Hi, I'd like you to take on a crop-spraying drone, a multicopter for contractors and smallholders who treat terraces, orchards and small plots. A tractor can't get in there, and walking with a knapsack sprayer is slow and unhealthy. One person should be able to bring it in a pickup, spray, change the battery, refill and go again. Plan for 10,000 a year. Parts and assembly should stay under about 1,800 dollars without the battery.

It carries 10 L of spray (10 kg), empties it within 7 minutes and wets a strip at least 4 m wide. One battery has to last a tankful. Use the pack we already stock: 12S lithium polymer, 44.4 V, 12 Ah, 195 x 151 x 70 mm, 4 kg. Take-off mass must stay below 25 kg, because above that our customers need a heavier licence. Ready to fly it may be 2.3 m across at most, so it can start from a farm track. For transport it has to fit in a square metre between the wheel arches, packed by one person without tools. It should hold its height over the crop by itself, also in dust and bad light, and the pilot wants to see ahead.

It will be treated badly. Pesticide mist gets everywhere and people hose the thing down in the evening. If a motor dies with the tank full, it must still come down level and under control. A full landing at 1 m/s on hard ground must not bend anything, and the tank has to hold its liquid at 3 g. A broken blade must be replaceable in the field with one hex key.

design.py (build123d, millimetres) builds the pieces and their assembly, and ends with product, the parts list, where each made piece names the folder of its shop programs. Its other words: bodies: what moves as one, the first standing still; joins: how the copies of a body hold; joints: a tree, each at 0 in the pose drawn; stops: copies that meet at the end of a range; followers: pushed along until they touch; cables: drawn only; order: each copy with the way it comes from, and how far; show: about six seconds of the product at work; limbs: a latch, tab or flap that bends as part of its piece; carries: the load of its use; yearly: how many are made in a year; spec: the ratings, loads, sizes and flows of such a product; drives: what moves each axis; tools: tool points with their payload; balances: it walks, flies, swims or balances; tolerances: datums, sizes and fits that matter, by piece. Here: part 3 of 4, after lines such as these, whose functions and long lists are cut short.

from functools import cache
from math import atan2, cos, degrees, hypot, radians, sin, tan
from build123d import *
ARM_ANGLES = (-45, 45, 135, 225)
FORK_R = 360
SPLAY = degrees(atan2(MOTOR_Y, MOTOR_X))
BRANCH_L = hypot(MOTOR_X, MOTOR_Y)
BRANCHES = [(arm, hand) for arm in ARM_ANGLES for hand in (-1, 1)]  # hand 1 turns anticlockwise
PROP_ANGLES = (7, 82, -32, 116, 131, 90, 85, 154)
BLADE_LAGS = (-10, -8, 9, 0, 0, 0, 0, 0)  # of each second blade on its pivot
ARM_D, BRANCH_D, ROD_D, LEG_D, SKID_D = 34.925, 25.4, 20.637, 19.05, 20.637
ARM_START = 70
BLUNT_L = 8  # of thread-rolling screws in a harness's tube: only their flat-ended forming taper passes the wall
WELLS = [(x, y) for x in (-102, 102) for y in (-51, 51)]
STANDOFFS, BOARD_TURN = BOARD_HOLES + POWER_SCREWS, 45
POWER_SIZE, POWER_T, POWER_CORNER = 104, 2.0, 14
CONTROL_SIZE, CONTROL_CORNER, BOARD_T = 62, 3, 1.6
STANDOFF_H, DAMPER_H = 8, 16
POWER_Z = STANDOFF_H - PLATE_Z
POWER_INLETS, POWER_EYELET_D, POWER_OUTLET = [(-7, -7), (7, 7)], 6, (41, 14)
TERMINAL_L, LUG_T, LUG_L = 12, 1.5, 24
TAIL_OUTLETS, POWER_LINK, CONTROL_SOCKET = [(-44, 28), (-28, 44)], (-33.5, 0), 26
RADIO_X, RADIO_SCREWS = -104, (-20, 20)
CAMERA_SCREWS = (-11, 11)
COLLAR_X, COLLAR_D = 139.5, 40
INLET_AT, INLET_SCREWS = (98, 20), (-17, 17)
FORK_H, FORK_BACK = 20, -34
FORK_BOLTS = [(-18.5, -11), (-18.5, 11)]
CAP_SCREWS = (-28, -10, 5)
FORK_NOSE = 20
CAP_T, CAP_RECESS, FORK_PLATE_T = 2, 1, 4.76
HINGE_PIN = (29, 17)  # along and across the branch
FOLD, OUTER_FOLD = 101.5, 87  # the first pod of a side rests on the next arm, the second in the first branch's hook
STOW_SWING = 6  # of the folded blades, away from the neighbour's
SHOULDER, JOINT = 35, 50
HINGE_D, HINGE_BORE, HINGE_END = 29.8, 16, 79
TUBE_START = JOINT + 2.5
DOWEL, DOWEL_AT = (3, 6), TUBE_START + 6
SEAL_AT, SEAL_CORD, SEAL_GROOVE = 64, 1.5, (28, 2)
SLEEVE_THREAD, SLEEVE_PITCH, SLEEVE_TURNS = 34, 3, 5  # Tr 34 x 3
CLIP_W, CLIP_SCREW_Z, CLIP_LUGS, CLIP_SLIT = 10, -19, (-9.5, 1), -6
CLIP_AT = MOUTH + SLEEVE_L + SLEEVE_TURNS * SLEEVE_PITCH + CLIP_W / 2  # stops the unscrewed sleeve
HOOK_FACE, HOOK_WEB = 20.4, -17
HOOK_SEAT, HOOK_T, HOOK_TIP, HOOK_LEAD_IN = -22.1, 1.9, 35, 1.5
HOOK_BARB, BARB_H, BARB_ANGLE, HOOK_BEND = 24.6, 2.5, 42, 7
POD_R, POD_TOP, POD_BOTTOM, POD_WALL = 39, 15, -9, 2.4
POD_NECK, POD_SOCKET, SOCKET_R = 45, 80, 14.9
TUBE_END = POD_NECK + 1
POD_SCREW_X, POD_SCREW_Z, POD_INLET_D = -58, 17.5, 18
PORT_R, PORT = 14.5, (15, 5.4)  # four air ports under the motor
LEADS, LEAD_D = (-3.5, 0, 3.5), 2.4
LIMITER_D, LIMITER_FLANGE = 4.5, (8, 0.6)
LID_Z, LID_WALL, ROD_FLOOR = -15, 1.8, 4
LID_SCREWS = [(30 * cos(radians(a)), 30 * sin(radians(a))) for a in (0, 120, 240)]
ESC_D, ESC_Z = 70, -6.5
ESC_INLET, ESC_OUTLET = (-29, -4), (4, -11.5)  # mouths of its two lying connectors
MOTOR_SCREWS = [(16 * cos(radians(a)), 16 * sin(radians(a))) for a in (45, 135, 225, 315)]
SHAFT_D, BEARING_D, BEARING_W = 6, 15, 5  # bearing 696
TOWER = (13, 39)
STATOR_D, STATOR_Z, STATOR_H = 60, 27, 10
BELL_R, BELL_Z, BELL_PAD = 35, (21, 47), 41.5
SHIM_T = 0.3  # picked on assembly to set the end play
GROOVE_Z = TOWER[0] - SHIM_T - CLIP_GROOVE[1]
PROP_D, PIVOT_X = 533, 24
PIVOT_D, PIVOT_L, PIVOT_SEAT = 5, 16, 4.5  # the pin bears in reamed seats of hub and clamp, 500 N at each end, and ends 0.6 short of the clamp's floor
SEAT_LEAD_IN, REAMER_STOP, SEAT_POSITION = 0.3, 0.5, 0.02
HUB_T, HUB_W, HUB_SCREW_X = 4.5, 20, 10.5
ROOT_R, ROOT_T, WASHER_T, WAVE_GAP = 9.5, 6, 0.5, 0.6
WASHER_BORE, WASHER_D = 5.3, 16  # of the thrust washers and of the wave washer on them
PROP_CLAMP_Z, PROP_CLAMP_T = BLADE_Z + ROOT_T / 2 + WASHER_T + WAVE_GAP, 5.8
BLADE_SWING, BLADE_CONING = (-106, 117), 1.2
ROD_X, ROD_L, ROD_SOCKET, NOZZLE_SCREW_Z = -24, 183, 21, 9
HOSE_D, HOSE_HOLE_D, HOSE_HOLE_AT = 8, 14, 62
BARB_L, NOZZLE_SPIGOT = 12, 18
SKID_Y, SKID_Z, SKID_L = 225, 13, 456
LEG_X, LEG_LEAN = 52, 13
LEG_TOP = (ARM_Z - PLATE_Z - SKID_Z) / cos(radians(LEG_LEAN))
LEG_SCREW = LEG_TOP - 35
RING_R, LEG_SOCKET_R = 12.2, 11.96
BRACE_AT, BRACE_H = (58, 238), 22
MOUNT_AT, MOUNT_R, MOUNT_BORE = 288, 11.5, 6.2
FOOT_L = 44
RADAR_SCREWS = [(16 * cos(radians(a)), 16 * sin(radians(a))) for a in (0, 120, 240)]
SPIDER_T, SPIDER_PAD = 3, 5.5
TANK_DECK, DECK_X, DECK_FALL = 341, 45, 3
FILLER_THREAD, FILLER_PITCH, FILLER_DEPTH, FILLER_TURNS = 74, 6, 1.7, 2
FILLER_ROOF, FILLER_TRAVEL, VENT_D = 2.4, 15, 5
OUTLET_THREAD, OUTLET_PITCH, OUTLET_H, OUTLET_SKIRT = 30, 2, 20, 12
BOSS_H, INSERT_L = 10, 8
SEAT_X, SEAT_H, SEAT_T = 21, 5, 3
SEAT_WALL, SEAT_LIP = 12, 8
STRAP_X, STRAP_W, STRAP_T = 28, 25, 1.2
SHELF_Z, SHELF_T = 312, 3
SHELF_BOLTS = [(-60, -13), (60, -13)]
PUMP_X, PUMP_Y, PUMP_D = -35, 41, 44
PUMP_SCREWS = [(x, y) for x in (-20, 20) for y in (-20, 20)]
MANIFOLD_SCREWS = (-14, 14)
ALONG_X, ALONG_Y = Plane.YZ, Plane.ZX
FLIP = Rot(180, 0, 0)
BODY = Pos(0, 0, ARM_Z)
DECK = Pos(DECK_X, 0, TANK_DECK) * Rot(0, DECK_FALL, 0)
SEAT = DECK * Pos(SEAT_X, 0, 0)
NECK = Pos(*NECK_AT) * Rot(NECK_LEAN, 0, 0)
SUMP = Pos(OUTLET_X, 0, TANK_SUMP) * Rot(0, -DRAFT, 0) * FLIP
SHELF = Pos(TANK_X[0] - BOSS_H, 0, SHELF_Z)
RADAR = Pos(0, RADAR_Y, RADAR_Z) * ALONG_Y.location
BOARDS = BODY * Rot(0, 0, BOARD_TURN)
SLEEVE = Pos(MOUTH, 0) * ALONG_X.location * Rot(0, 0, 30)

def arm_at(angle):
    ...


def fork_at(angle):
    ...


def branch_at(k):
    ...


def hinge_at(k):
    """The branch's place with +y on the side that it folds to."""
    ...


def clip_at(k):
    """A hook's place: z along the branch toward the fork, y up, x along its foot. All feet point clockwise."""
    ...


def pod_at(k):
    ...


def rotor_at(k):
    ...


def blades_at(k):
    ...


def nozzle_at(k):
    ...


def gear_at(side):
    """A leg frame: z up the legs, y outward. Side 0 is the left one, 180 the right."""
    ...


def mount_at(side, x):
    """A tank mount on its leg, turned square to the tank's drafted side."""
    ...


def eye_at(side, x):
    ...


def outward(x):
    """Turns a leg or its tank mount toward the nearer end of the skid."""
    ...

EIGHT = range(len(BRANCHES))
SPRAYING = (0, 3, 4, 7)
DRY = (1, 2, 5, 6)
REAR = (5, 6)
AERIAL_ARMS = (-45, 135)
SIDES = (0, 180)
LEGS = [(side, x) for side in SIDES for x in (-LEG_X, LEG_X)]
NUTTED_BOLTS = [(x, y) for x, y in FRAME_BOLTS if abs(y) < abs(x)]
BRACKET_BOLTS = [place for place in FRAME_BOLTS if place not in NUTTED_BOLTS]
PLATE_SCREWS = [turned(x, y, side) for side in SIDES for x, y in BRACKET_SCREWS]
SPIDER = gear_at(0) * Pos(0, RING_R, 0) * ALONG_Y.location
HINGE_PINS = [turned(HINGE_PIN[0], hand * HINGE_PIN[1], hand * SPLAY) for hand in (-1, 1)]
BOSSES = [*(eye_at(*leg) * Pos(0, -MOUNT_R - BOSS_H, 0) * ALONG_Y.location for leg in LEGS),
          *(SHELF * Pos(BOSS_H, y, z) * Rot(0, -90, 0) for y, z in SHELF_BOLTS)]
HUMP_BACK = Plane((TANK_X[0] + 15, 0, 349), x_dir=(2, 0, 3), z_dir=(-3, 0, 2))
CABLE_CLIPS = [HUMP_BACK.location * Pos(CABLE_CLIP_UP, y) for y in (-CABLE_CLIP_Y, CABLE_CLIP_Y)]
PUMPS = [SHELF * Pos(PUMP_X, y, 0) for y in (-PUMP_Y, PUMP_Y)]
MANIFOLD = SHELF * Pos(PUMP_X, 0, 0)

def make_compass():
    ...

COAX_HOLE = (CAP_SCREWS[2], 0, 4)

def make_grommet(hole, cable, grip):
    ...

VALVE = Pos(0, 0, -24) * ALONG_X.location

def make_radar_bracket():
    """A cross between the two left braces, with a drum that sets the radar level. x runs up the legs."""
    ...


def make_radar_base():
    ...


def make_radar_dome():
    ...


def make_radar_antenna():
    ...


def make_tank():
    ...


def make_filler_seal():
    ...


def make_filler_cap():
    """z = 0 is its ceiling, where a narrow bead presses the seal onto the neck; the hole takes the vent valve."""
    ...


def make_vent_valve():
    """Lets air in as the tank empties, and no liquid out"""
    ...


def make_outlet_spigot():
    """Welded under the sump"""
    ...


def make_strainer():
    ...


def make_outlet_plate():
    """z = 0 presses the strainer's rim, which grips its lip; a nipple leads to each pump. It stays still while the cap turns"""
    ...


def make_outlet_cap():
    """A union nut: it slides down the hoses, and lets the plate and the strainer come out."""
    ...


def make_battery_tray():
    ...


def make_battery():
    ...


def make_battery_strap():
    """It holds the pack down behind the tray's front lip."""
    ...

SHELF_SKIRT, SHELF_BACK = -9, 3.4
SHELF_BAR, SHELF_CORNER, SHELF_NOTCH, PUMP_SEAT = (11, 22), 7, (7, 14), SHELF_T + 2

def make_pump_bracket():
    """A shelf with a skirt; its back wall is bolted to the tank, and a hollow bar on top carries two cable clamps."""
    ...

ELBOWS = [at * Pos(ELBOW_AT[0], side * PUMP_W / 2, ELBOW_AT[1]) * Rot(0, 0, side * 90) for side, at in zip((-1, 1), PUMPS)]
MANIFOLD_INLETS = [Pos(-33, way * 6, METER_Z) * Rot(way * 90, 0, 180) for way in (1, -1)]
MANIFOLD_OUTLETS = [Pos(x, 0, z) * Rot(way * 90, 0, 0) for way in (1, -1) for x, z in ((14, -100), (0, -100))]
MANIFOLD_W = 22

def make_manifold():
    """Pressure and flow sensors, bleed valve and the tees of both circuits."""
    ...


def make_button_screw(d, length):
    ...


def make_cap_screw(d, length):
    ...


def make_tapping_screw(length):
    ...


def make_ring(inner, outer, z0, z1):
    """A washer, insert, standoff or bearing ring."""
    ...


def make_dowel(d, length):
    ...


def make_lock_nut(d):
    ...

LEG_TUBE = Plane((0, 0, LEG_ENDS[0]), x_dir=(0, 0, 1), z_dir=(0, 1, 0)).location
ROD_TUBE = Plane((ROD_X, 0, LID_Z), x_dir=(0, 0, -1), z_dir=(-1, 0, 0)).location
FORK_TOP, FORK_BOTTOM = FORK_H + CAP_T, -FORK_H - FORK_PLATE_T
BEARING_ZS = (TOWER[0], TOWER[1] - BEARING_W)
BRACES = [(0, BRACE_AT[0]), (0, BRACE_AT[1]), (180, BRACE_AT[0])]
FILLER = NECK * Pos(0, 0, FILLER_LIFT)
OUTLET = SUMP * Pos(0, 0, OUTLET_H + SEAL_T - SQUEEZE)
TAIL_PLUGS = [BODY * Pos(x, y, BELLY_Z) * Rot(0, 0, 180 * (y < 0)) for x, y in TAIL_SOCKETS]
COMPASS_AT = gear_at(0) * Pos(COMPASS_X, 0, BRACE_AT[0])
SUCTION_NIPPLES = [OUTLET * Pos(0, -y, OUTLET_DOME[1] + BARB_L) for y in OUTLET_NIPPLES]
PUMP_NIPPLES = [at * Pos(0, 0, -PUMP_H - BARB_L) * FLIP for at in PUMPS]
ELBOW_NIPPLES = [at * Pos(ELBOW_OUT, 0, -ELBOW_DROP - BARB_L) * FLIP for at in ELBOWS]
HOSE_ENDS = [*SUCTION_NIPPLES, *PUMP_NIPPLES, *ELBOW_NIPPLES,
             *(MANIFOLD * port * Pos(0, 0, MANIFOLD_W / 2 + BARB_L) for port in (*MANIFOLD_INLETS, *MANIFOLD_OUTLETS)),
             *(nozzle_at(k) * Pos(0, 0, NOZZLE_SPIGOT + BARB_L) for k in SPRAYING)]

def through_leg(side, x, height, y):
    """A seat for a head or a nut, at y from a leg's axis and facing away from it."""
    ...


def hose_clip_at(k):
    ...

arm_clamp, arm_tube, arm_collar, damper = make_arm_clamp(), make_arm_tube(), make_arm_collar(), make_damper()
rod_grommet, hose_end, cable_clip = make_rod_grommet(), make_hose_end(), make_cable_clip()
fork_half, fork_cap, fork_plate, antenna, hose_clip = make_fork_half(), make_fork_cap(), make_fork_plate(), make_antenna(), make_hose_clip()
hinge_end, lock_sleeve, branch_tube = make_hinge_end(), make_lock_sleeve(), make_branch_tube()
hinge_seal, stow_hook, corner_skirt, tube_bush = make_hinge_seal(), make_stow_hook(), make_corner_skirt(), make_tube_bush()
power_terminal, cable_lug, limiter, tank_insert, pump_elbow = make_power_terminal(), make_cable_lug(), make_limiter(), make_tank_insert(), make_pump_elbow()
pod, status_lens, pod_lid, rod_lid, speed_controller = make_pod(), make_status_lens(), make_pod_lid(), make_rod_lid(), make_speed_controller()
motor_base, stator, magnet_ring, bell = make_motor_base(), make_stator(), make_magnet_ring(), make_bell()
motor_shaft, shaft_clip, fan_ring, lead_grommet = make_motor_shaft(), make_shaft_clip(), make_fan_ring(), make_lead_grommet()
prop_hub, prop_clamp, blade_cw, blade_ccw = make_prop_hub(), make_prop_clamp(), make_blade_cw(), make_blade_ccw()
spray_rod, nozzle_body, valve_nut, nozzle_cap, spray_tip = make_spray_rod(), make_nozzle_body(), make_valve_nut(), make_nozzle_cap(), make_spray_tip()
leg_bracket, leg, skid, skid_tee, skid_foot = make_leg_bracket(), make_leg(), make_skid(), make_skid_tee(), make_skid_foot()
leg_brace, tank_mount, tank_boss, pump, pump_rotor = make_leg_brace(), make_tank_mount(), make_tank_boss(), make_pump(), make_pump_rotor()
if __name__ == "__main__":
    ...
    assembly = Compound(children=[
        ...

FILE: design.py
        *[arm_at(a) * Pos(ARM_START, 0) * arm_tube for a in ARM_ANGLES],  # Arm tube
        *[arm_at(a) * Pos(ARM_START, 0) * tube_bush for a in ARM_ANGLES],  # Tube bush
        *[arm_at(a) * Pos(COLLAR_X, 0) * ALONG_X.location * arm_collar for a in ARM_ANGLES],  # Arm collar
        *[fork_at(a) * Rot(turn, 0, 0) * fork_half for a in ARM_ANGLES for turn in (180, 0)],  # Fork half
        *[fork_at(a) * Pos(0, 0, FORK_H) * fork_cap for a in ARM_ANGLES],  # Fork cap
        *[fork_at(a) * Pos(0, 0, FORK_BOTTOM) * fork_plate for a in ARM_ANGLES],  # Fork plate
        *[fork_at(a) * Pos(x, y, FORK_TOP) * make_cap_screw(3, 45) for a in ARM_ANGLES for x, y in FORK_BOLTS],  # Fork bolt
        *[fork_at(a) * Pos(x, 0, FORK_TOP) * make_button_screw(3, BLUNT_L) for a in ARM_ANGLES for x in CAP_SCREWS[:2]],  # Fork screw
        *[fork_at(a) * Pos(CAP_SCREWS[2], 0, FORK_TOP) * make_tapping_screw(9.5) for a in ARM_ANGLES],  # Fork cap screw
        *[fork_at(a) * Pos(x, y, FORK_TOP - CAP_RECESS) * make_button_screw(4, 45) for a in ARM_ANGLES for x, y in HINGE_PINS],  # Hinge bolt
        *[fork_at(a) * Pos(FORK_NOSE, 0, FORK_BOTTOM) * antenna for a in AERIAL_ARMS],  # Antenna
        *[hose_clip_at(k) * hose_clip for k in SPRAYING],  # Hose clip
        *[hose_clip_at(k) * Pos(0, 0, -1.5) * FLIP * make_button_screw(3, 6) for k in SPRAYING],  # Hose clip screw
        *[fork_at(a) * Pos(*COAX_HOLE[:2], FORK_BOTTOM) * make_grommet(COAX_HOLE[2], 2, FORK_PLATE_T) for a in AERIAL_ARMS],  # Antenna grommet
        *[hinge_at(k) * hinge_end for k in EIGHT],  # Hinge end
        *[branch_at(k) * Pos(JOINT, 0) * ALONG_X.location * make_grommet(HINGE_BORE, HINGE_BORE - 2, TUBE_START - JOINT) for k in EIGHT],  # Hinge grommet
        *[hinge_at(k) * Pos(SEAL_AT, 0) * ALONG_X.location * hinge_seal for k in EIGHT],  # Hinge seal
        *[hinge_at(k) * Pos(DOWEL_AT, HINGE_D / 2 - 0.1 - DOWEL[1]) * ALONG_Y.location * make_dowel(*DOWEL) for k in EIGHT],  # Branch dowel
        *[hinge_at(k) * SLEEVE * lock_sleeve for k in EIGHT],  # Lock sleeve
        *[pod_at(k) * Pos(TUBE_START - BRANCH_L, 0) * branch_tube for k in EIGHT],  # Branch tube
        *[clip_at(k) * stow_hook for k in EIGHT],  # Stow hook
        *[clip_at(k) * Pos(CLIP_LUGS[0], CLIP_SCREW_Z) * Rot(0, -90, 0) * make_tapping_screw(9.5) for k in EIGHT],  # Collar screw
        *[pod_at(k) * pod for k in EIGHT],  # Pod
        *[pod_at(k) * Pos(POD_SCREW_X, 0, POD_SCREW_Z) * make_button_screw(3, BLUNT_L) for k in EIGHT],  # Pod screw
        *[pod_at(k) * status_lens for k in EIGHT],  # Status lens
        *[pod_at(k) * Pos(0, 0, ESC_Z) * speed_controller for k in EIGHT],  # Speed controller
        *[pod_at(k) * pod_lid for k in DRY],  # Pod lid
        *[pod_at(k) * rod_lid for k in SPRAYING],  # Rod lid
        *[pod_at(k) * Pos(x, y, ESC_Z - 4) * FLIP * make_tapping_screw(16) for k in EIGHT for x, y in LID_SCREWS],  # Lid screw
        *[pod_at(k) * motor_base for k in EIGHT],  # Motor base
        *[pod_at(k) * lead_grommet for k in EIGHT],  # Lead grommet
        *[pod_at(k) * Pos(x, y, POD_TOP - POD_WALL) * limiter for k in EIGHT for x, y in MOTOR_SCREWS],  # Compression limiter
        *[pod_at(k) * Pos(x, y, POD_TOP - POD_WALL - LIMITER_FLANGE[1]) * FLIP * make_button_screw(3, 8) for k in EIGHT for x, y in MOTOR_SCREWS],  # Motor screw
        *[pod_at(k) * stator for k in EIGHT],  # Stator
        *[pod_at(k) * Pos(0, 0, z) * make_ring(9.3, BEARING_D, 0, BEARING_W) for k in EIGHT for z in BEARING_ZS],  # Bearing outer ring
        *[pod_at(k) * Pos(0, 0, z) * make_ring(SHAFT_D, 8.9, 0, BEARING_W) for k in EIGHT for z in BEARING_ZS],  # Bearing inner ring
        *[rotor_at(k) * magnet_ring for k in EIGHT],  # Magnet ring
        *[rotor_at(k) * bell for k in EIGHT],  # Motor bell
        *[rotor_at(k) * motor_shaft for k in EIGHT],  # Motor shaft
        *[rotor_at(k) * Pos(0, 0, TOWER[0] - SHIM_T) * make_ring(6.1, 8.5, 0, SHIM_T) for k in EIGHT],  # Shaft shim
        *[rotor_at(k) * Pos(0, 0, GROOVE_Z) * shaft_clip for k in EIGHT],  # Shaft clip
        *[rotor_at(k) * fan_ring for k in EIGHT],  # Fan ring
        *[rotor_at(k) * Pos(0, 0, BELL_Z[1]) * prop_hub for k in EIGHT],  # Prop hub
        *[rotor_at(k) * Pos(x, 0, BELL_Z[1]) * make_dowel(PIVOT_D, PIVOT_L) for k in EIGHT for x in (PIVOT_X, -PIVOT_X)],  # Pivot pin
        *[at * Pos(0, 0, z) * make_ring(WASHER_BORE, WASHER_D, 0, WASHER_T) for k in EIGHT for at in blades_at(k) for z in (-ROOT_T / 2 - WASHER_T, ROOT_T / 2)],  # Blade washer
        *[at * Pos(0, 0, ROOT_T / 2 + WASHER_T) * make_ring(WASHER_BORE, WASHER_D, 0, WAVE_GAP + 0.2) for k in EIGHT for at in blades_at(k)],  # Wave washer
        *[at * blade_cw for k in EIGHT[0::2] for at in blades_at(k)],  # Blade CW
        *[at * blade_ccw for k in EIGHT[1::2] for at in blades_at(k)],  # Blade CCW
        *[rotor_at(k) * Pos(0, 0, PROP_CLAMP_Z) * prop_clamp for k in EIGHT if k not in REAR],  # Prop clamp
        *[rotor_at(k) * Pos(0, 0, PROP_CLAMP_Z) * prop_clamp for k in REAR],  # Rear prop clamp
        *[rotor_at(k) * Pos(x, 0, PROP_CLAMP_Z + PROP_CLAMP_T) * make_button_screw(3, 25) for k in EIGHT for x in (HUB_SCREW_X, -HUB_SCREW_X)],  # Prop screw
        *[pod_at(k) * ROD_TUBE * spray_rod for k in SPRAYING],  # Spray rod
        *[pod_at(k) * ROD_TUBE * rod_grommet for k in SPRAYING],  # Rod grommet
        *[nozzle_at(k) * nozzle_body for k in SPRAYING],  # Nozzle body
        *[nozzle_at(k) * Pos(-ROD_D / 2, 0, NOZZLE_SCREW_Z) * Rot(0, -90, 0) * make_tapping_screw(6.5) for k in SPRAYING],  # Nozzle screw
        *[nozzle_at(k) * VALVE * valve_nut for k in SPRAYING],  # Valve nut
        *[nozzle_at(k) * nozzle_cap for k in SPRAYING],  # Nozzle cap
        *[nozzle_at(k) * spray_tip for k in SPRAYING],  # Spray tip
        *[gear_at(side) * Pos(0, 0, LEG_TOP) * leg_bracket for side in SIDES],  # Leg bracket
        *[gear_at(side) * Pos(x, 0) * outward(x) * LEG_TUBE * leg for side, x in LEGS],  # Leg
        *[through_leg(*place, LEG_SCREW, LEG_SOCKET_R) * make_button_screw(3, 30) for place in LEGS],  # Leg screw
        *[through_leg(*place, LEG_SCREW, -LEG_SOCKET_R) * make_lock_nut(3) for place in LEGS],  # Leg nut
        *[gear_at(side) * Pos(x, 0) * skid_tee for side, x in LEGS],  # Skid tee
        *[gear_at(side) * Pos(-SKID_L / 2, 0) * skid for side in SIDES],  # Skid
        *[gear_at(side) * Rot(-LEG_LEAN, turn, 0) * Pos(0, 0, SKID_L / 2 - FOOT_L + 4) * skid_foot for side in SIDES for turn in (-90, 90)],  # Skid foot
        *[gear_at(side) * Pos(0, 0, at) * leg_brace for side, at in BRACES],  # Leg brace
        COMPASS_AT * make_compass(),  # Compass-1
        *[through_leg(180, x, BRACE_AT[0], RING_R) * make_button_screw(3, 30) for x in (-LEG_X, LEG_X)],  # Brace screw
        *[through_leg(side, x, at, -RING_R) * make_lock_nut(3) for side, at in BRACES for x in (-LEG_X, LEG_X)],  # Brace nut
        *[mount_at(side, x) * outward(x) * tank_mount for side, x in LEGS],  # Tank mount
        *[gear_at(side) * Pos(x, 0, MOUNT_AT) * outward(x) * Pos(-RING_R, 0) * Rot(0, -90, 0) * make_tapping_screw(6.5) for side, x in LEGS],  # Mount screw
        *[eye_at(side, x) * ALONG_Y.location * make_ring(4.3, 6, -MOUNT_R, MOUNT_R) for side, x in LEGS],  # Tank spacer
        *[eye_at(side, x) * Pos(0, MOUNT_R) * ALONG_Y.location * make_button_screw(4, 30) for side, x in LEGS],  # Tank bolt
        SPIDER * make_radar_bracket(),  # Radar bracket-1
        *[SPIDER * Pos(at, y, SPIDER_PAD) * make_button_screw(3, 35) for at in BRACE_AT for y in (-LEG_X, LEG_X)],  # Radar bracket screw
        RADAR * make_radar_base(),  # Radar base-1
        RADAR * make_radar_dome(),  # Radar dome-1
        RADAR * make_radar_antenna(),  # Radar rotor-1
        *[RADAR * Pos(x, y, -SPIDER_T) * FLIP * make_button_screw(3, 8) for x, y in RADAR_SCREWS],  # Radar screw
        Location() * make_tank(),  # Tank-1
        *[at * tank_boss for at in BOSSES],  # Tank boss
        *[at * Pos(0, 0, BOSS_H) * tank_insert for at in BOSSES],  # Tank insert
        NECK * make_filler_seal(),  # Filler seal-1
        FILLER * make_filler_cap(),  # Filler cap-1
        FILLER * make_vent_valve(),  # Vent valve-1
        *[at * cable_clip for at in CABLE_CLIPS],  # Cable clip
        SUMP * make_outlet_spigot(),  # Outlet spigot-1
        SUMP * Pos(0, 0, OUTLET_H) * make_strainer(),  # Strainer-1
        OUTLET * make_outlet_plate(),  # Outlet plate-1
        OUTLET * make_outlet_cap(),  # Outlet cap-1
        SEAT * make_battery_tray(),  # Battery tray-1
        SEAT * Pos(0, 0, SEAT_H) * make_battery(),  # Battery-1
        SEAT * Pos(STRAP_X, 0) * make_battery_strap(),  # Battery strap-1
        SHELF * make_pump_bracket(),  # Pump bracket-1
        *[SHELF * Pos(0.1 - SHELF_BACK, y, z) * Rot(0, -90, 0) * make_button_screw(4, 10) for y, z in SHELF_BOLTS],  # Pump bracket screw
        *[at * pump for at in PUMPS],  # Pump
        *[at * pump_rotor for at in PUMPS],  # Pump rotor
        *[at * pump_elbow for at in ELBOWS],  # Pump elbow
        *[at * Pos(x, y, PUMP_SEAT) * make_button_screw(3, 10) for at in PUMPS for x, y in PUMP_SCREWS],  # Pump screw
        MANIFOLD * make_manifold(),  # Manifold-1
        *[MANIFOLD * Pos(x, 0, SHELF_T) * make_button_screw(3, 8) for x in MANIFOLD_SCREWS],  # Manifold screw
        *[at * hose_end for at in HOSE_ENDS],  # Hose end
    ])


# Product

def point(at, x=0, y=0, z=0):
    return list((at * Pos(x, y, z)).position)


def toward(at, x=0, y=0, z=0):
    return list(((at * Pos(x, y, z)).position - at.position).normalized())


def copies(name, count, unit=0):
    """The copies of a piece that belong to one of several like units."""
    return [f"{name}-{unit * count + n + 1}" for n in range(count)]


def one(name, unit=0):
    return f"{name}-{unit + 1}"


def lid_of(k):
    return one("Rod lid", SPRAYING.index(k)) if k in SPRAYING else one("Pod lid", DRY.index(k))


def clamp_of(k):
    return one("Rear prop clamp", REAR.index(k)) if k in REAR else one("Prop clamp", [n for n in EIGHT if n not in REAR].index(k))


def blades_of(k):
    return copies("Blade CCW" if k % 2 else "Blade CW", 2, k // 2)


def made(folder, material, finish, **more):
    return {"folder": folder, "material": material, "finish": finish, **more}


def unit(name, material, finish, grams, threads=()):
    return {"bought": name, "material": material, "finish": finish, "grams": grams, "threads": list(threads)}


def thread(male, d, pitch, start, end):
    return {"male": male, "d": d, "pitch": pitch, "from": list(start), "to": list(end)}


def tapped(places, z0, z1, d=3):
    return [thread(False, d, {2: 0.4, 3: 0.5, 4: 0.7, 5: 0.8}[d], (x, y, z0), (x, y, z1)) for x, y in places]


NYLON, CASTING, FORGING, TUBE, SHEET = "PA6-GF30", "aluminium A380", "aluminium 7075-T6", "aluminium 6061-T6", "aluminium 6061-T6"
STRONG_TUBE = "aluminium 7075-T6"  # a leg bears 110 N m; a loaded touchdown at 1 m/s asks 85

WHITE, BLACK, CARBON, PAINT, AMBER, ORANGE = "#f1f1ec plastic", "#202124 plastic", "#26282c paint", "#1c1c1e paint", "#e6c06a plastic", "#e8602c plastic"
MOTOR = "frameless outrunner motor 6010, 130 rpm/V, 44.4 V 770 W"
PUMP = "diaphragm pump with brushless motor and driver, 48 V 25 W, 1 L/min at 3 bar"
RADAR_UNIT = "rotating 24 GHz radar with motor, IP67, 48 V 12 W"
NOZZLE = "nozzle holder with anti-drip and bleed valve, quarter-turn cap and 110 degree flat-fan tip"
POWER_PAIR = "anti-spark battery connector, 60 V 150 A peak"
# Stainless; machine screws that have no lock nut carry a locking patch
SCREWS = {
    "ISO7380 M5x8": ["Terminal screw"], "ISO4762 M4x50": ["Bracket bolt", "Frame bolt"], "ISO7380 M4x45": ["Hinge bolt"], "ISO7380 M4x30": ["Tank bolt"],
    "ISO7380 M4x10": ["Pump bracket screw"], "ISO7380 M4x8": ["Bracket screw"], "ISO7380 M3x35": ["Radar bracket screw"],
    "ISO7380 M3x30": ["Leg screw", "Brace screw"], "ISO7380 M3x25": ["Prop screw"], "ISO7380 M3x10": ["Mask screw", "Pump screw"],
    "ISO7380 M3x8": ["Motor screw", "Socket screw", "Radar screw", "Manifold screw"],
    "ISO7380 M3x6": ["Board screw", "Power board screw", "Radio screw", "Hose clip screw"],
    "ISO4762 M3x60": ["Cover screw"], "ISO4762 M3x45": ["Fork bolt"], "ISO4762 M2x6": ["Camera screw"],
    "TAPPING 2.9x6.5": ["Mount screw", "Skirt screw", "Nozzle screw"], "TAPPING 2.9x9.5": ["Fork cap screw", "Collar screw"], "TAPPING 2.9x16": ["Lid screw"],
    "ISO10511 M4": ["Frame nut"], "ISO10511 M3": ["Leg nut", "Brace nut", "Mask nut"], "STANDOFF M3x8": ["Standoff"], "ISO4035 M12x1": ["Connector nut"],
    "DIN6799 5": ["Shaft clip"], "ISO2338 5x16": ["Pivot pin"], "ISO2338 3x6": ["Branch dowel"],
}
PIECES = {
    "Lower plate": made("lower_plate", SHEET, CARBON),
    "Upper plate": made("upper_plate", SHEET, CARBON),
    "Arm clamp": made("arm_clamp", CASTING, "aluminium"),
    "Power board": made("power_board", "FR4", "green plastic"),
    "Flight controller": made("flight_controller", "FR4", "green plastic"),
    "Speed controller": made("speed_controller", "FR4", "green plastic"),
    "Cover": made("cover", "ASA", WHITE),
    "Corner skirt": made("corner_skirt", "ASA", WHITE),
    "Belly": made("belly", "ASA", BLACK),
    "Nose mask": made("nose_mask", "ASA", BLACK),
    "Air filter": made("air_filter", "foam", "dark grey foam"),
    "Rim seal": made("rim_seal", "foam", "black foam"),
    "Arm tube": made("arm_tube", TUBE, CARBON),
    "Arm collar": made("arm_collar", "rubber EPDM", "black rubber"),
    "Fork half": made("fork_half", NYLON, BLACK),
    "Fork cap": made("fork_cap", NYLON, "#38393c plastic"),
    "Fork plate": made("fork_plate", SHEET, CARBON),
    "Hinge end": made("hinge_end", FORGING, PAINT),
    "Lock sleeve": made("lock_sleeve", NYLON, BLACK),
    "Branch tube": made("branch_tube", TUBE, CARBON),
    "Stow hook": made("stow_hook", NYLON, BLACK),
    "Pod": made("pod", NYLON, "#2c2d30 plastic"),
    "Status lens": made("status_lens", "PC", "#b9bab0 plastic"),
    "Pod lid": made("pod_lid", NYLON, BLACK),
    "Rod lid": made("rod_lid", NYLON, BLACK),
    "Motor base": made("motor_base", CASTING, "aluminium"),
    "Motor bell": made("motor_bell", CASTING, PAINT),
    "Motor shaft": made("motor_shaft", "stainless steel 420", "stainless steel"),
    "Fan ring": made("fan_ring", NYLON, "#d0303a plastic"),
    "Prop hub": made("prop_hub", CASTING, PAINT),
    "Prop clamp": made("prop_clamp", CASTING, PAINT),
    "Rear prop clamp": made("prop_clamp", CASTING, "#b9744a paint"),
    "Blade CW": made("blade_cw", NYLON, "#474d58 plastic"),
    "Blade CCW": made("blade_ccw", NYLON, "#474d58 plastic"),
    "Spray rod": made("spray_rod", TUBE, CARBON),
    "Leg bracket": made("leg_bracket", CASTING, PAINT),
    "Leg": made("leg", STRONG_TUBE, CARBON),
    "Skid": made("skid", TUBE, CARBON),
    "Skid tee": made("skid_tee", NYLON, BLACK),
    "Skid foot": made("skid_foot", "rubber EPDM", "black rubber"),
    "Leg brace": made("leg_brace", NYLON, BLACK),
    "Tank mount": made("tank_mount", NYLON, BLACK),
    "Radar bracket": made("radar_bracket", NYLON, BLACK),
    "Tank": made("tank", "HDPE", AMBER),
    "Tank boss": made("tank_boss", "HDPE", BLACK),
    "Filler seal": made("filler_seal", "rubber FKM", "black rubber"),
    "Filler cap": made("filler_cap", "PP", "#45464a plastic"),
    "Cable clip": made("cable_clip", "HDPE", BLACK),
    "Outlet spigot": made("outlet_spigot", "HDPE", AMBER, threads=[thread(True, OUTLET_THREAD, OUTLET_PITCH, (0, 0, OUTLET_H), (0, 0, 8.5))]),
    "Outlet plate": made("outlet_plate", "PP", BLACK),
    "Outlet cap": made("outlet_cap", "PP", BLACK, threads=[thread(False, OUTLET_THREAD, OUTLET_PITCH, (0, 0, -OUTLET_SKIRT), (0, 0, 0))]),
    "Battery tray": made("battery_tray", "HDPE", BLACK),
    "Pump bracket": made("pump_bracket", NYLON, BLACK),
    **{name: {"bought": size, "finish": "stainless steel"} for size, names in SCREWS.items() for name in names},
    **dict.fromkeys(("Fork screw", "Pod screw"), unit("thread-rolling screw M3 x 8, DIN 7500, flat end", "stainless steel 304", "stainless steel", 0.6,
                                                      [thread(True, 3, -0.5, (0, 0, 0), (0, 0, -BLUNT_L))])),
    "Compression limiter": unit("flanged compression limiter for M3, 4.5 x 3", "stainless steel 304", "stainless steel", 0.35),
    "Blade washer": unit("PTFE thrust washer 5.3 x 16 x 0.5", "PTFE", "white plastic", 0.2),
    "Wave washer": {**unit("single-wave spring washer 5.3 x 16 x 0.4, free height 1.1, 50 N at 0.6", "stainless spring steel 301", "stainless steel", 0.6), "flexible": True},
    "Hinge grommet": unit("open rubber grommet 16 x 14", "rubber EPDM", "black rubber", 0.3),
    "Lead grommet": unit("split oval grommet 15 x 5.4 for three leads", "silicone", "black rubber", 0.4),
    "Hinge seal": {"bought": "ORING 28x1.5"},
    "Tube bush": unit("nylon end bush for a tube of 33 mm bore", "PA6", "black plastic", 0.8),
    "Rod grommet": unit("thin rubber grommet for a 14 mm hole", "rubber EPDM", "black rubber", 0.2),
    "Vent valve": unit("duckbill air-inlet valve for a 5 mm hole", "rubber FKM", "black rubber", 0.3),
    "Hose end": unit("polyurethane hose 8 x 6, 10 bar, with stainless ear clamp", "TPU", "#3c3c3a rubber", 1.2),
    "Shaft shim": unit("shim ring 6 x 8.5, 0.1 to 0.5 thick", "stainless steel 304", "stainless steel", 0.065),
    "Tank spacer": unit("spacer sleeve 6 x 4.3 x 23", "stainless steel 304", "stainless steel", 2.5),
    "Cover insert": {"bought": "INSERT M3x6"},
    "Antenna grommet": unit("rubber grommet 4 x 2", "rubber EPDM", "black rubber", 0.1),
    "Tank insert": unit("mould-in insert M4 x 8 with hexagon flange", "stainless steel 303", "stainless steel", 2.4, tapped([(0, 0)], 0, -INSERT_L, 4)),
    "Bearing outer ring": {"bought": "BEARING 696"},
    "Bearing inner ring": {"bought": "BEARING 696"},
    "Stator": unit(MOTOR, "copper", "copper", 122),
    "Magnet ring": unit(MOTOR, "steel", "steel", 49),
    "Damper": unit("rubber damper post M3, male and female, 7 x 16", "silicone", "blue rubber", 2,
                   [thread(True, 3, 0.5, (0, 0, 0), (0, 0, -7)), *tapped([(0, 0)], DAMPER_H, DAMPER_H - 6)]),
    "Radio": unit("2.4 GHz control and video link module, 5 V 4 W", "aluminium", "aluminium", 40, tapped([(0, y) for y in RADIO_SCREWS], 0, 7)),
    "Satellite receiver": unit("GNSS receiver with patch antenna, 5 V 0.3 W", "ceramic", "#c8b898 plastic", 22),
    "Compass": unit("potted three-axis compass module with CAN port, 9 to 60 V 0.2 W", "PA6", "black plastic", 4),
    "Camera": unit("sealed 123 degree camera module, 5 V 1 W", "ABS", "black plastic", 14, tapped([(x, 0) for x in CAMERA_SCREWS], 0, -6, 2)),
    "Antenna": unit("2.4 GHz rod antenna with M5 stud", "ABS", "black plastic", 10, [thread(True, 5, 0.8, (0, 0, 0), (0, 0, 5))]),
    "Tail connector": unit("M12 panel socket with angled plug, A-coded, 5 pins, 60 V 4 A", "PA6", "black plastic", 14, [thread(True, 12, 1, (0, 0, 0), (0, 0, 10))]),
    "Power socket": unit(POWER_PAIR, "PA6", "black plastic", 16, tapped([(0, y) for y in INLET_SCREWS], 0, -6)),
    "Power plug": unit(POWER_PAIR, "PA6", "black plastic", 16),
    "Power terminal": unit("solder-in screw terminal M5, 175 A", "brass", "tin", 7, tapped([(0, 0)], -TERMINAL_L, -3, 5)),
    "Cable lug": unit("tinned cable lug, 8 AWG, M5", "copper", "tin", 6),
    "Hose clip": unit("nylon P-clip for 8 mm hose", "PA6", "black plastic", 1),
    "Nozzle body": unit(NOZZLE, "acetal (POM)", "#3a3a3c plastic", 24),
    "Valve nut": unit(NOZZLE, "acetal (POM)", ORANGE, 9),
    "Nozzle cap": unit(NOZZLE, "acetal (POM)", ORANGE, 8),
    "Spray tip": unit(NOZZLE, "acetal (POM)", ORANGE, 3),
    "Radar base": unit(RADAR_UNIT, "aluminium", PAINT, 190, tapped(RADAR_SCREWS, 0, 7)),
    "Radar dome": unit(RADAR_UNIT, "PC", "#9a9a94 plastic", 110),
    "Radar rotor": unit(RADAR_UNIT, "aluminium", "aluminium", 106),
    "Strainer": unit("hat strainer, stainless mesh in an FKM gasket, 27 mm", "rubber FKM", "black rubber", 4),
    "Battery": unit("lithium polymer battery pack 12S 44.4 V 12 Ah with protection (BMS), fuse and thermistor", "ABS", "#1b1b1d plastic", 4000),
    "Battery strap": unit("polyester webbing strap 25 x 650 with cam buckle, 1 kN", "fabric", "black fabric", 30),
    "Pump": unit(PUMP, "PA6", "#2a2626 plastic", 165, tapped(PUMP_SCREWS, 0, -8)),
    "Pump rotor": unit(PUMP, "steel", "steel", 45),
    "Pump elbow": unit(PUMP, "PA6", BLACK, 2.5),
    "Manifold": unit("two-channel flow and pressure sensor block with bleed valve, 48 V 0.5 W", "PA6", BLACK, 95, tapped([(x, 0) for x in MANIFOLD_SCREWS], 0, -8)),
}


def pin_seats(face, z):
    """Both pivot pins enter the clamp at once, so their seats are held to size and place."""
    return {"datums": [face, [-PIVOT_X, 0, z], [PIVOT_X, 0, z]],
            "features": [{"at": [x, 0, z], "size": "H7", "position": SEAT_POSITION} for x in (-PIVOT_X, PIVOT_X)]}


TOLERANCES = dict.fromkeys(("Prop hub", "Prop clamp", "Rear prop clamp"), pin_seats([PIVOT_X - 7, 0, 0], 2))


# Bodies, joints and drives

def stowed(k):
    """The hub across its branch, and both blades folded back along it."""
    angle, hand = BRANCHES[k]
    return {f"rotor {k + 1}": (angle + hand * SPLAY + 90 - STOW_SWING - PROP_ANGLES[k]) % 360, f"pivot {k + 1}a": 90, f"pivot {k + 1}b": -90 - BLADE_LAGS[k]}


BODIES, JOINTS, STOPS, DRIVES, JOINS, LIMBS, FOLLOWERS = {"frame": []}, [], [], [], [], [], []
for k in EIGHT:
    n, hand, at = k + 1, BRANCHES[k][1], pod_at(k)
    BODIES[f"branch {n}"] = [
        *(one(name, k) for name in ("Hinge end", "Hinge grommet", "Hinge seal", "Branch dowel", "Branch tube", "Stow hook", "Collar screw",
                                    "Pod", "Pod screw", "Status lens", "Speed controller", "Motor base", "Lead grommet", "Stator")),
        lid_of(k), *copies("Lid screw", 3, k), *copies("Compression limiter", 4, k), *copies("Motor screw", 4, k), *copies("Bearing outer ring", 2, k)]
    BODIES[f"sleeve {n}"] = [one("Lock sleeve", k)]
    BODIES[f"propeller {n}"] = [
        *(one(name, k) for name in ("Motor bell", "Magnet ring", "Motor shaft", "Shaft shim", "Shaft clip", "Fan ring", "Prop hub")), clamp_of(k),
        *copies("Bearing inner ring", 2, k), *copies("Pivot pin", 2, k), *copies("Blade washer", 4, k), *copies("Wave washer", 2, k), *copies("Prop screw", 2, k)]
    mate = (k + hand) % len(BRANCHES)
    freed = {f"lock {n}": 360 * SLEEVE_TURNS, **stowed(k), **stowed(mate)}
    if hand > 0:  # folds first; its hook latches the mate's pod, and the mate shuts it in
        fold, rest = FOLD, one("Arm tube", mate // 2)
        LIMBS.append({"name": f"hook {n}", "of": one("Stow hook", k), "box": [[CLIP_LUGS[1] + 0.5, HOOK_SEAT - 5, -CLIP_W], [HOOK_TIP + 5, HOOK_WEB - 0.6, CLIP_W]],
                      "at": point(clip_at(k), CLIP_LUGS[1], HOOK_SEAT - HOOK_T / 2), "axis": toward(clip_at(k), z=-1), "range": [0, HOOK_BEND]})
        FOLLOWERS.append({"joint": f"hook {n}", "between": [f"hook {n}", lid_of(mate)], "toward": -1})
    else:
        fold, rest = OUTER_FOLD, one("Stow hook", mate)
        freed |= {f"lock {mate + 1}": 360 * SLEEVE_TURNS, f"fold {mate + 1}": FOLD}
    JOINTS += [
        {"name": f"fold {n}", "type": "hinge", "on": "frame", "moves": f"branch {n}", "at": point(hinge_at(k), *HINGE_PIN), "axis": [0, 0, hand],
         "range": [0, fold], "after": freed, "holds_by": [one("Hinge end", k), one("Fork half", k)]},  # open, the sleeve draws these together; folded, the hook holds it
        {"name": f"lock {n}", "type": "screw", "on": f"branch {n}", "moves": f"sleeve {n}", "at": point(branch_at(k), JOINT), "axis": toward(at, x=1),
         "pitch": SLEEVE_PITCH, "range": [0, 360 * SLEEVE_TURNS], "holds_by": [one("Lock sleeve", k), one("Hinge seal", k)]},
        {"name": f"rotor {n}", "type": "hinge", "on": f"branch {n}", "moves": f"propeller {n}", "at": point(at, z=STATOR_Z), "axis": toward(at, z=1)}]
    STOPS += [{"joint": f"fold {n}", "at": fold, "between": [one("Pod", k) if hand > 0 else lid_of(k), rest]},
              {"joint": f"lock {n}", "at": 360 * SLEEVE_TURNS, "between": [one("Lock sleeve", k), one("Stow hook", k)]}]
    # 0.0735 N m an ampere: 11 A at 3800 rpm in hover, 18 A at full thrust
    DRIVES.append({"joint": f"rotor {n}", "by": [one("Stator", k), one("Magnet ring", k)], "rated": 0.8, "peak": 1.3, "speed": 30000, "brake": False})
    for side, (letter, root, name) in enumerate(zip("ab", blades_at(k), blades_of(k))):
        BODIES[f"blade {n}{letter}"] = [name]
        JOINTS.append({"name": f"pivot {n}{letter}", "type": "hinge", "on": f"propeller {n}", "moves": f"blade {n}{letter}", "at": point(root),
                       "axis": toward(root, z=1), "range": sorted(hand * end - side * BLADE_LAGS[k] for end in BLADE_SWING),
                       "holds_by": [copies("Blade washer", 4, k)[2 * side + 1], name]})  # the wave washer presses them together
    JOINS += [[one(a, k), one(b, k), how] for a, b, how in (
        ("Branch tube", "Hinge end", "glue"), ("Branch tube", "Pod", "glue"), ("Status lens", "Pod", "glue"), ("Stator", "Motor base", "glue"),
        ("Magnet ring", "Motor bell", "glue"), ("Fan ring", "Motor bell", "glue"), ("Branch dowel", "Hinge end", "press"), ("Stow hook", "Branch tube", "clamp"),
        ("Lead grommet", "Motor base", "glue"),
        ("Motor shaft", "Motor bell", "press"))]  # pressed up to its head with retaining compound
    JOINS += [*([pin, one("Prop hub", k), "press"] for pin in copies("Pivot pin", 2, k)),
              *([race, one("Motor base", k), "press"] for race in copies("Bearing outer ring", 2, k)),
              *([race, one("Motor shaft", k), "press"] for race in copies("Bearing inner ring", 2, k))]  # a j5 push fit
NOZZLE_PARTS = ("Nozzle body", "Valve nut", "Nozzle cap", "Spray tip")
NIPPLES = [*["Outlet plate-1"] * 2, *copies("Pump", 2), *copies("Pump elbow", 2), *["Manifold-1"] * 6, *copies("Nozzle body", 4)]
TANK_NIPPLES = len(NIPPLES) - len(SPRAYING)
JOINS += [[one("Hose end", i), name, "crimp"] for i, name in enumerate(NIPPLES)]
for i, k in enumerate(SPRAYING):
    BODIES[f"branch {k + 1}"] += [one("Hose end", TANK_NIPPLES + i), *(one(name, i) for name in ("Spray rod", "Rod grommet", "Nozzle screw", *NOZZLE_PARTS))]
    JOINS.append([one("Spray rod", i), lid_of(k), "glue"])
for i, at in enumerate(PUMPS):
    BODIES[f"pump rotor {i + 1}"] = [one("Pump rotor", i)]
    JOINS.append([one("Pump elbow", i), one("Pump", i), "press"])
    JOINTS.append({"name": f"pump {i + 1}", "type": "hinge", "on": "frame", "moves": f"pump rotor {i + 1}", "at": point(at), "axis": [0, 0, 1]})
    DRIVES.append({"joint": f"pump {i + 1}", "by": [one("Pump", i), one("Pump rotor", i)], "rated": 0.06, "peak": 0.08, "speed": 18000, "brake": False})
BODIES |= {"radar rotor": ["Radar rotor-1"], "filler cap": ["Filler cap-1", "Filler seal-1", "Vent valve-1"]}
JOINTS += [{"name": "radar", "type": "hinge", "on": "frame", "moves": "radar rotor", "at": point(RADAR, z=20), "axis": [0, 1, 0]},
           {"name": "filler", "type": "screw", "on": "frame", "moves": "filler cap", "at": point(NECK), "axis": toward(NECK, z=1),
            "pitch": FILLER_PITCH, "range": [0, 360 * FILLER_TRAVEL / FILLER_PITCH], "comes_out": True}]
DRIVES.append({"joint": "radar", "by": ["Radar base-1", "Radar rotor-1"], "rated": 0.02, "peak": 0.04, "speed": 5400, "brake": False})
JOINS += [*([name, "Lower plate-1", "press"] for name in copies("Standoff", len(STANDOFFS))),
          ["Satellite receiver-1", "Upper plate-1", "glue"], ["Rim seal-1", "Lower plate-1", "glue"], *([name, "Nose mask-1", "glue"] for name in copies("Air filter", 2)),  # adhesive tape
          *([name, "Tank-1", "weld"] for name in (*copies("Tank boss", len(BOSSES)), *copies("Cable clip", 2), "Outlet spigot-1", "Battery tray-1")),
          *([one("Tank boss", i), one("Tank insert", i), "overmould"] for i in range(len(BOSSES))),
          *([name, "Power board-1", "solder"] for name in copies("Power terminal", 2)), ["Compass-1", "Leg brace-1", "glue"],
          *([name, "Cover-1", "press"] for name in copies("Cover insert", len(WELLS))),  # knurled and set hot
          ["Filler seal-1", "Filler cap-1", "press"],  # sprung in behind the thread
          ["Battery strap-1", "Battery-1", "tie"], ["Battery strap-1", "Battery tray-1", "tie"]]  # drawn tight through its cam buckle
for i in range(4):
    JOINS += [[half, one("Arm tube", i), "glue"] for half in copies("Fork half", 2, i)]
    JOINS += [[one("Arm collar", i), one("Arm tube", i), "press"], [one("Tube bush", i), one("Arm tube", i), "press"],
              [one("Tank mount", i), one("Leg", i), "glue"], [one("Leg", i), one("Skid tee", i), "glue"],
              [one("Skid tee", i), one("Skid", i // 2), "glue"], [one("Skid foot", i), one("Skid", i // 2), "press"]]


# Order of assembly

UP, DOWN, WORLD = [0, 0, 1], [0, 0, -1], Location()


def put(names, way=None, travel=30):
    names = [names] if isinstance(names, str) else names
    return {"put": names, "from": way, "travel": travel} if way else {"put": names}


def screwed(name, at, pitch, engaged, travel):
    """Comes along the z axis of a place, and is turned home on its thread."""
    return {"put": [name], "path": [[length * v for v in toward(at, z=1)] for length in (engaged, travel)], "lead": pitch, "at": point(at)}


def group(name, *steps):
    return {"group": name, "steps": list(steps)}


def branch_steps(k):
    """A hollow anvil in the tower backs the upper bearing while the shaft goes in. Then the shaft's head and the base's flange are held,
    and a flat punch presses the lower bearing home by both rings."""
    at = pod_at(k)
    up, down, out = toward(at, z=1), toward(at, z=-1), toward(at, x=1)
    lower, upper = (list(pair) for pair in zip(copies("Bearing outer ring", 2, k), copies("Bearing inner ring", 2, k)))
    return [
        group(f"bell {k + 1}", put(one("Motor bell", k)), put(one("Magnet ring", k), down), put(one("Fan ring", k), down), put(one("Motor shaft", k), up, 45)),
        group(f"motor {k + 1}", put(one("Motor base", k)), put(upper, up, 15), put(one("Lead grommet", k), up), put(one("Stator", k), up),
              put(f"@bell {k + 1}", up, 40), put(lower, down, 15), put(one("Shaft shim", k), down, 10), put(one("Shaft clip", k), toward(rotor_at(k), x=-1), 25)),
        group(f"head {k + 1}", put(one("Pod", k)), put(one("Status lens", k), out, 15), put(copies("Compression limiter", 4, k), down), put(f"@motor {k + 1}", up, 20),
              put(copies("Motor screw", 4, k), down, 40)),
        group(f"branch {k + 1}", put(one("Hinge end", k)), put(one("Hinge grommet", k), out, 35), put(one("Hinge seal", k), out, 20), put(one("Branch tube", k), out, 35),
              put(one("Branch dowel", k), toward(hinge_at(k), y=1), 10))]


def branch_fitting(k):
    """The harness is plugged into the speed controller while the pod is still open."""
    at = pod_at(k)
    up, down, out = toward(at, z=1), toward(at, z=-1), toward(at, x=1)
    return [put(f"@branch {k + 1}", out, 45), put(one("Hinge bolt", k), UP, 50),
            screwed(one("Lock sleeve", k), hinge_at(k) * SLEEVE, SLEEVE_PITCH, SLEEVE_TURNS * SLEEVE_PITCH, 355),
            put(one("Stow hook", k), out, 300), put(one("Collar screw", k), toward(clip_at(k), x=-1)), put(f"@head {k + 1}", out, 45), put(one("Pod screw", k), up, 15),
            put(one("Speed controller", k), down, 20), put(lid_of(k), down, 20), put(copies("Lid screw", 3, k), down)]


def arm_steps(i):
    (lower, upper), inward = copies("Fork half", 2, i), toward(arm_at(ARM_ANGLES[i]), x=-1)
    grommet = [put(one("Antenna grommet", n), DOWN, 10) for n, angle in enumerate(AERIAL_ARMS) if angle == ARM_ANGLES[i]]
    return [*branch_steps(2 * i), *branch_steps(2 * i + 1),
            group(f"arm {i + 1}", put(one("Fork plate", i)), *grommet, put(lower, UP), put(one("Arm tube", i), UP), put(upper, UP), put(one("Fork cap", i), UP),
                  put([*copies("Fork bolt", 2, i), *copies("Fork screw", 2, i), one("Fork cap screw", i)], UP, 50), put(one("Arm collar", i), inward, 85),
                  put(one("Tube bush", i), inward, 10), *branch_fitting(2 * i), *branch_fitting(2 * i + 1),
                  put(one("Hose clip", i), DOWN), put(one("Hose clip screw", i), DOWN))]


def gear_steps(i):
    at = gear_at(SIDES[i])
    up, down, ends = toward(at, z=1), toward(at, z=-1), [toward(at, x=way) for way in (-1, 1)]
    *lower, top = (one("Leg brace", n) for n, (side, _) in enumerate(BRACES) if side == SIDES[i])
    legs = (2 * i, 2 * i + 1)
    return [*(group(f"leg {n + 1}", put(one("Leg", n)), put(one("Tank mount", n), up, 200), put(one("Mount screw", n), way, 10)) for n, way in zip(legs, reversed(ends))),
            group(f"skid {i + 1}", put(one("Skid", i)), *(put(tee, way, 220) for tee, way in zip(copies("Skid tee", 2, i), ends)),
                  *(put(foot, way, 50) for foot, way in zip(copies("Skid foot", 2, i), ends))),
            group(f"gear {i + 1}", put(top), *(put(f"@leg {n + 1}", up, 250) for n in legs), *(put(brace, down, 70) for brace in lower), put(f"@skid {i + 1}", down, 45))]


def rod_steps(i):
    at = pod_at(SPRAYING[i])
    down, inward = toward(at, z=-1), toward(at, x=-1)
    return [put(one("Spray rod", i), down, 35), put(one("Rod grommet", i), inward, 12),
            group(f"nozzle {i + 1}", put([one(name, i) for name in NOZZLE_PARTS]), put(one("Hose end", TANK_NIPPLES + i), toward(at, z=1), 13)),
            put(f"@nozzle {i + 1}", down, 35), put(one("Nozzle screw", i), inward)]


def propeller_steps(k):
    up, washers = toward(pod_at(k), z=1), copies("Blade washer", 4, k)
    return [group(f"propeller {k + 1}", put(one("Prop hub", k)), *(put(names, up, 20) for names in (copies("Pivot pin", 2, k), washers[0::2], blades_of(k), washers[1::2], copies("Wave washer", 2, k), clamp_of(k)))),
            put(f"@propeller {k + 1}", up, 20), put(copies("Prop screw", 2, k), up)]


LEFT, RIGHT = (gear_at(side) for side in SIDES)
TANK_BOLTS = [put(one(name, i), toward(mount_at(*leg), y=1), 40) for i, leg in enumerate(LEGS) for name in ("Tank spacer", "Tank bolt")]
ORDER = [
    put("Lower plate-1"), put(copies("Standoff", len(STANDOFFS)), DOWN), put(copies("Leg bracket", 2), DOWN),
    put(copies("Bracket screw", len(PLATE_SCREWS)), UP), put("Radio-1", UP), put(copies("Radio screw", 2), DOWN),
    group("power", put("Power board-1"), put(copies("Power terminal", 2), DOWN, 10)),
    put("@power", UP), put("Rim seal-1", UP, 50), put(copies("Damper", 4) + copies("Power board screw", 4), UP), put("Flight controller-1", UP), put(copies("Board screw", 4), UP), put(copies("Arm clamp", 4), UP),
    *(step for i in range(4) for step in (*arm_steps(i), put(f"@arm {i + 1}", UP))),
    put(copies("Arm clamp", 4, 1), UP), put("Upper plate-1", UP), put(copies("Frame bolt", len(NUTTED_BOLTS)) + copies("Bracket bolt", len(BRACKET_BOLTS)), UP, 55),
    put(copies("Frame nut", len(NUTTED_BOLTS)), DOWN), put("Satellite receiver-1", UP), put(copies("Antenna", 2), DOWN),
    group("mask", put("Nose mask-1"), put(["Camera-1", *copies("Air filter", 2)], [-1, 0, 0]), put(copies("Camera screw", 2), [1, 0, 0])),
    put("@mask", UP, 50), put(copies("Mask screw", 2), DOWN), {"put": copies("Mask nut", 2), "path": [[0, 0, 6], [-12, 0, 0], [0, 0, 50]]},
    group("cover", put("Cover-1"), put(copies("Cover insert", len(WELLS)), DOWN, 70)), put("@cover", UP, 100), put(copies("Corner skirt", 4), DOWN), put(copies("Skirt screw", 4), DOWN),
    group("belly", put("Belly-1"), put(copies("Tail connector", len(TAIL_PLUGS)), DOWN), put(copies("Connector nut", len(TAIL_PLUGS)), UP, 40),
          put(["Power socket-1", "Power plug-1"], DOWN), put(copies("Socket screw", 2), UP, 40)),
    put(copies("Cable lug", 2), DOWN), put(copies("Terminal screw", 2), DOWN), put("@belly", DOWN, 80), put(copies("Cover screw", 4), DOWN, 80),
    *gear_steps(0), put("@gear 1", toward(LEFT, z=-1), 45), put("Compass-1", toward(LEFT, z=-1), 20),
    put(copies("Leg screw", 2), toward(LEFT, y=1), 35), put(copies("Leg nut", 2), toward(LEFT, y=-1), 10),
    group("radar", put("Radar bracket-1"), put(["Radar base-1", "Radar dome-1", "Radar rotor-1"], [0, 1, 0]), put(copies("Radar screw", 3), [0, -1, 0], 40)),
    put("@radar", toward(LEFT, y=1)), put(copies("Radar bracket screw", 4), toward(LEFT, y=1), 40), put(copies("Brace nut", 4), toward(LEFT, y=-1), 10),
    *(group(f"boss {i + 1}", put(one("Tank insert", i)), put(one("Tank boss", i), toward(at, z=-1), 15)) for i, at in enumerate(BOSSES)),
    group("tank", put("Tank-1"), *(put(f"@boss {i + 1}", toward(at, z=1), 15) for i, at in enumerate(BOSSES)),
          put("Battery tray-1", toward(DECK, z=1), 90), put(copies("Cable clip", 2), list(HUMP_BACK.z_dir)),
          *(put(name, toward(SUMP, z=1), 45) for name in ("Outlet spigot-1", "Strainer-1", "Outlet plate-1", "Outlet cap-1")),
          put("Pump bracket-1", [-1, 0, 0]), put(copies("Pump bracket screw", 2), [-1, 0, 0], 20),
          *(put([one(name, i) for name in ("Pump", "Pump rotor", "Pump elbow")], DOWN, 55) for i in range(2)), put("Manifold-1", DOWN, 60),
          put(copies("Pump screw", 8) + copies("Manifold screw", 2), UP), *(put(one("Hose end", i), toward(HOSE_ENDS[i], z=1), 13) for i in range(TANK_NIPPLES))),
    put("@tank", toward(LEFT, y=-1, z=-1), 200), *TANK_BOLTS[:4],
    *gear_steps(1), put("@gear 2", toward(RIGHT, z=-1), 260), put(copies("Leg screw", 2, 1) + copies("Brace screw", 2), toward(RIGHT, y=1), 31),
    put(copies("Leg nut", 2, 1) + copies("Brace nut", 2, 2), toward(RIGHT, y=-1), 10), *TANK_BOLTS[4:],
    group("filler", put("Filler cap-1"), put("Filler seal-1", toward(NECK, z=-1)), put("Vent valve-1", toward(NECK, z=1), 12)),
    screwed("@filler", NECK, FILLER_PITCH, FILLER_TRAVEL, 20),
    *(step for i in range(len(SPRAYING)) for step in rod_steps(i)),
    *(step for k in EIGHT for step in propeller_steps(k)),
    {"put": ["Battery-1"], "path": [[0, 0, SEAT_LIP + 0.5], point(Rot(0, DECK_FALL, 0), 250)]},
    {"put": ["Battery strap-1"], "in_place": "tied"},
]


# Cables and hoses

def via(at, place, way, body="frame"):
    return [body, point(at, *place), toward(at, *way)]


def cable(d, finish, *through):
    return {"d": d, "finish": finish, "through": list(through)}


def slack(at, start, end, y, height, body="frame"):
    """A harness lies in waves inside its tubes: they hold 40 mm, and the fold draws out about 30"""
    return [via(at, (start + (end - start) * n / 6, y, height * (-1) ** n), (1, 0, 0), body) for n in range(1, 6)]


def motor_cables(k):
    """A harness in a braided sleeve, plugged at both ends, and the motor's three leads, whose plug passes an air port"""
    (angle, hand), body = BRANCHES[k], f"branch {k + 1}"
    arm, pod, plug = arm_at(angle), pod_at(k), ESC_Z + BOARD_T + 2.6
    harness = cable(6, "black fabric", via(arm, (POWER_OUTLET[0], hand * POWER_OUTLET[1], POWER_Z + POWER_T), (1, -0.3 * hand, 0.9)),
                    via(arm, (ARM_START + 8, hand * 4.5, 0), (1, 0, 0)), *slack(arm, ARM_START + 8, FORK_R - 14, hand * 4.5, 10),
                    via(arm, (FORK_R - 18, hand * 4.5, 0), (1, 0, 0)), via(branch_at(k), (SHOULDER - 8, 0, 0), (1, 0, 0)),
                    via(branch_at(k), (HINGE_END, 0, 0), (1, 0, 0), body), *slack(branch_at(k), HINGE_END, BRANCH_L - POD_SOCKET, 0, 8.5, body),
                    via(pod, (-TUBE_END, -1, 0), (1, -0.2, -0.1), body), via(pod, (*ESC_INLET, plug), (1, 0, 0), body))
    x, y = ESC_OUTLET
    phases = [cable(LEAD_D, "black rubber", via(pod, (x + u, y, plug), (0, -1, 0), body), via(pod, (x + u, y - 10, plug), (0, -1, 0), body),
                    via(pod, (x / 2 + u, y - 17, plug + 5.5), (-0.2, 0, 1), body), via(pod, (u, -PORT_R - 6.5, POD_TOP - 6), (0, 1, 0.2), body),
                    via(pod, (u, -PORT_R, POD_TOP), (0, 0, 1), body), via(pod, (u, -PORT_R, STATOR_Z), (0, 0, 1), body)) for u in LEADS]
    return [harness, *phases]


def nozzle_hose(k):
    """From the manifold round the tank, under the arm and its fork, and down inside the rod."""
    (angle, hand), body = BRANCHES[k], f"branch {k + 1}"
    side, front = (1 if 0 < angle < 180 else -1), abs(angle) < 90
    port, pod = MANIFOLD_OUTLETS[2 * (side > 0) + (not front)], pod_at(k)
    if front:
        way = [((-160, 120, 240), (0.1, 1, 1)), ((-145, 160, 335), (0.3, -0.1, 1)), ((-75, 106, 424), (1, -0.3, 0.2)), ((55, 102, 430), (1, 0.05, 0)), ((170, 165, 452), (1, 0.9, 0.1))]
    else:
        way = [((-160, 105, 240), (0.3, 1, 0.9)), ((-128, 150, 330), (0.35, 0.05, 1)), ((-108, 150, 405), (0, 0, 1)), ((-155, 168, 450), (-1, 0.8, 0.2))]
    return cable(HOSE_D, "#d9b25f rubber" if front else "#3c3c3a rubber", via(MANIFOLD * port, (0, 0, MANIFOLD_W / 2 + BARB_L), (0, 0, 1)),
                 *(via(WORLD, (x, side * y, z), (u, side * v, w)) for (x, y, z), (u, v, w) in way),
                 via(hose_clip_at(k), (0, 10, -5.8), (hand, 0, 0)), via(branch_at(k), (CLIP_AT, 0, -31), (1, 0, 0), body),
                 via(pod, (-125, 0, -24), (1, 0, -0.1), body), via(pod, (ROD_X - ROD_D / 2 + 1, 0, LID_Z - HOSE_HOLE_AT), (1, 0, -0.7), body),
                 via(pod, (ROD_X + 5, 0, LID_Z - HOSE_HOLE_AT - 28), (0, 0, -1), body), via(nozzle_at(k), (0, 0, NOZZLE_SPIGOT + BARB_L), (0, 0, -1), body))


def pump_lines(i):
    """Suction hose, pressure hose, and the cable, which passes a clip on the tank and a clamp on the bracket."""
    side, tip, inlet = 2 * i - 1, (0, 0, 0), MANIFOLD * MANIFOLD_INLETS[i]
    clamp = SHELF * Pos(-SHELF_BAR[0] / 2, side * PUMP_Y, SHELF_BAR[1] + 3)
    return [
        cable(HOSE_D, "#3c3c3a rubber", via(SUCTION_NIPPLES[i], tip, UP), via(WORLD, (-95, side * 16, 94), (-1, 0.4 * side, 0)), via(WORLD, (-132, side * 34, 140), (-0.2, 0.15 * side, 1)),
              via(WORLD, (-151, side * 41, 210), (-0.6, 0, 1)), via(PUMP_NIPPLES[i], tip, (-0.2, 0, -1))),
        cable(HOSE_D, "#3c3c3a rubber", via(ELBOW_NIPPLES[i], tip, UP), via(WORLD, (-205, side * 66, 222), (-0.4, -0.8 * side, -1)), via(inlet, (0, 0, MANIFOLD_W / 2 + BARB_L), DOWN)),
        cable(4, "black rubber", plug_tail(i), via(WORLD, (-98, side * 60, 405), (0, 0, -1)), via(CABLE_CLIPS[i], (12, 0, 5.6), (-1, 0, 0)), via(CABLE_CLIPS[i], (-8, 0, 5.6), (-1, 0, 0)),
              via(WORLD, (-138, side * 66, 346), (-1, 0, -0.8)), via(clamp, (0, side * 11, 0), (0, -side, 0)), via(clamp, (0, -side * 11, 0), (0, -side, 0)),
              via(clamp, (-14, -side * 27, -4), (-1, 0, -0.4)), via(PUMPS[i], (0, side * (1 - PUMP_D / 2), 15), (-0.7, side, -0.3)))]


def plug_tail(i):
    return via(TAIL_PLUGS[i], (0, 22, -16), (0, 1, 0))


def tail_looms(i):
    """From an outlet of the power board to two sockets, in loops that let the belly be lowered"""
    side, outlet = 2 * i - 1, via(BOARDS, (*TAIL_OUTLETS[i], POWER_Z + POWER_T), (-1, 1, 0.95))
    loops = [[((-72, 16, -20), (-0.2, 0.5, -1)), ((-72, 38, -29), (0, 1, 0)), ((-83, 52, -27), (-1, 0, 0)), ((-97, 34, -28), (-0.3, -1, -0.2))],
             [((-79, 5, -20), (-0.8, 0, -1)), ((-95, 3, -29), (-1, 0, 0)), ((-105, 12, -27), (0, 1, 0)), ((-89, 27, -31), (0.5, 1, -0.2))]]
    return [cable(3, "black rubber", outlet, *(via(BODY, (x, side * y, z), (u, side * v, w)) for (x, y, z), (u, v, w) in loop), via(plug, (0, 0, 10), DOWN))
            for loop, plug in zip(loops, TAIL_PLUGS[i::2])]


def antenna_lead(angle, *way):
    arm, fork = arm_at(angle), fork_at(angle)
    return cable(1.2, "grey rubber", *(via(BODY, *stop) for stop in way), via(arm, (ARM_START, 0, -8), (1, 0, 0)), via(fork, (-2, 0, -7), (1, 0, 0)),
                 via(fork, (COAX_HOLE[0], 0, -13), (0, 0, -1)), via(fork, (COAX_HOLE[0], 0, FORK_BOTTOM), (0, 0, -1)), via(fork, (FORK_NOSE - 6, 0, FORK_BOTTOM - 7), (1, 0, 0)))
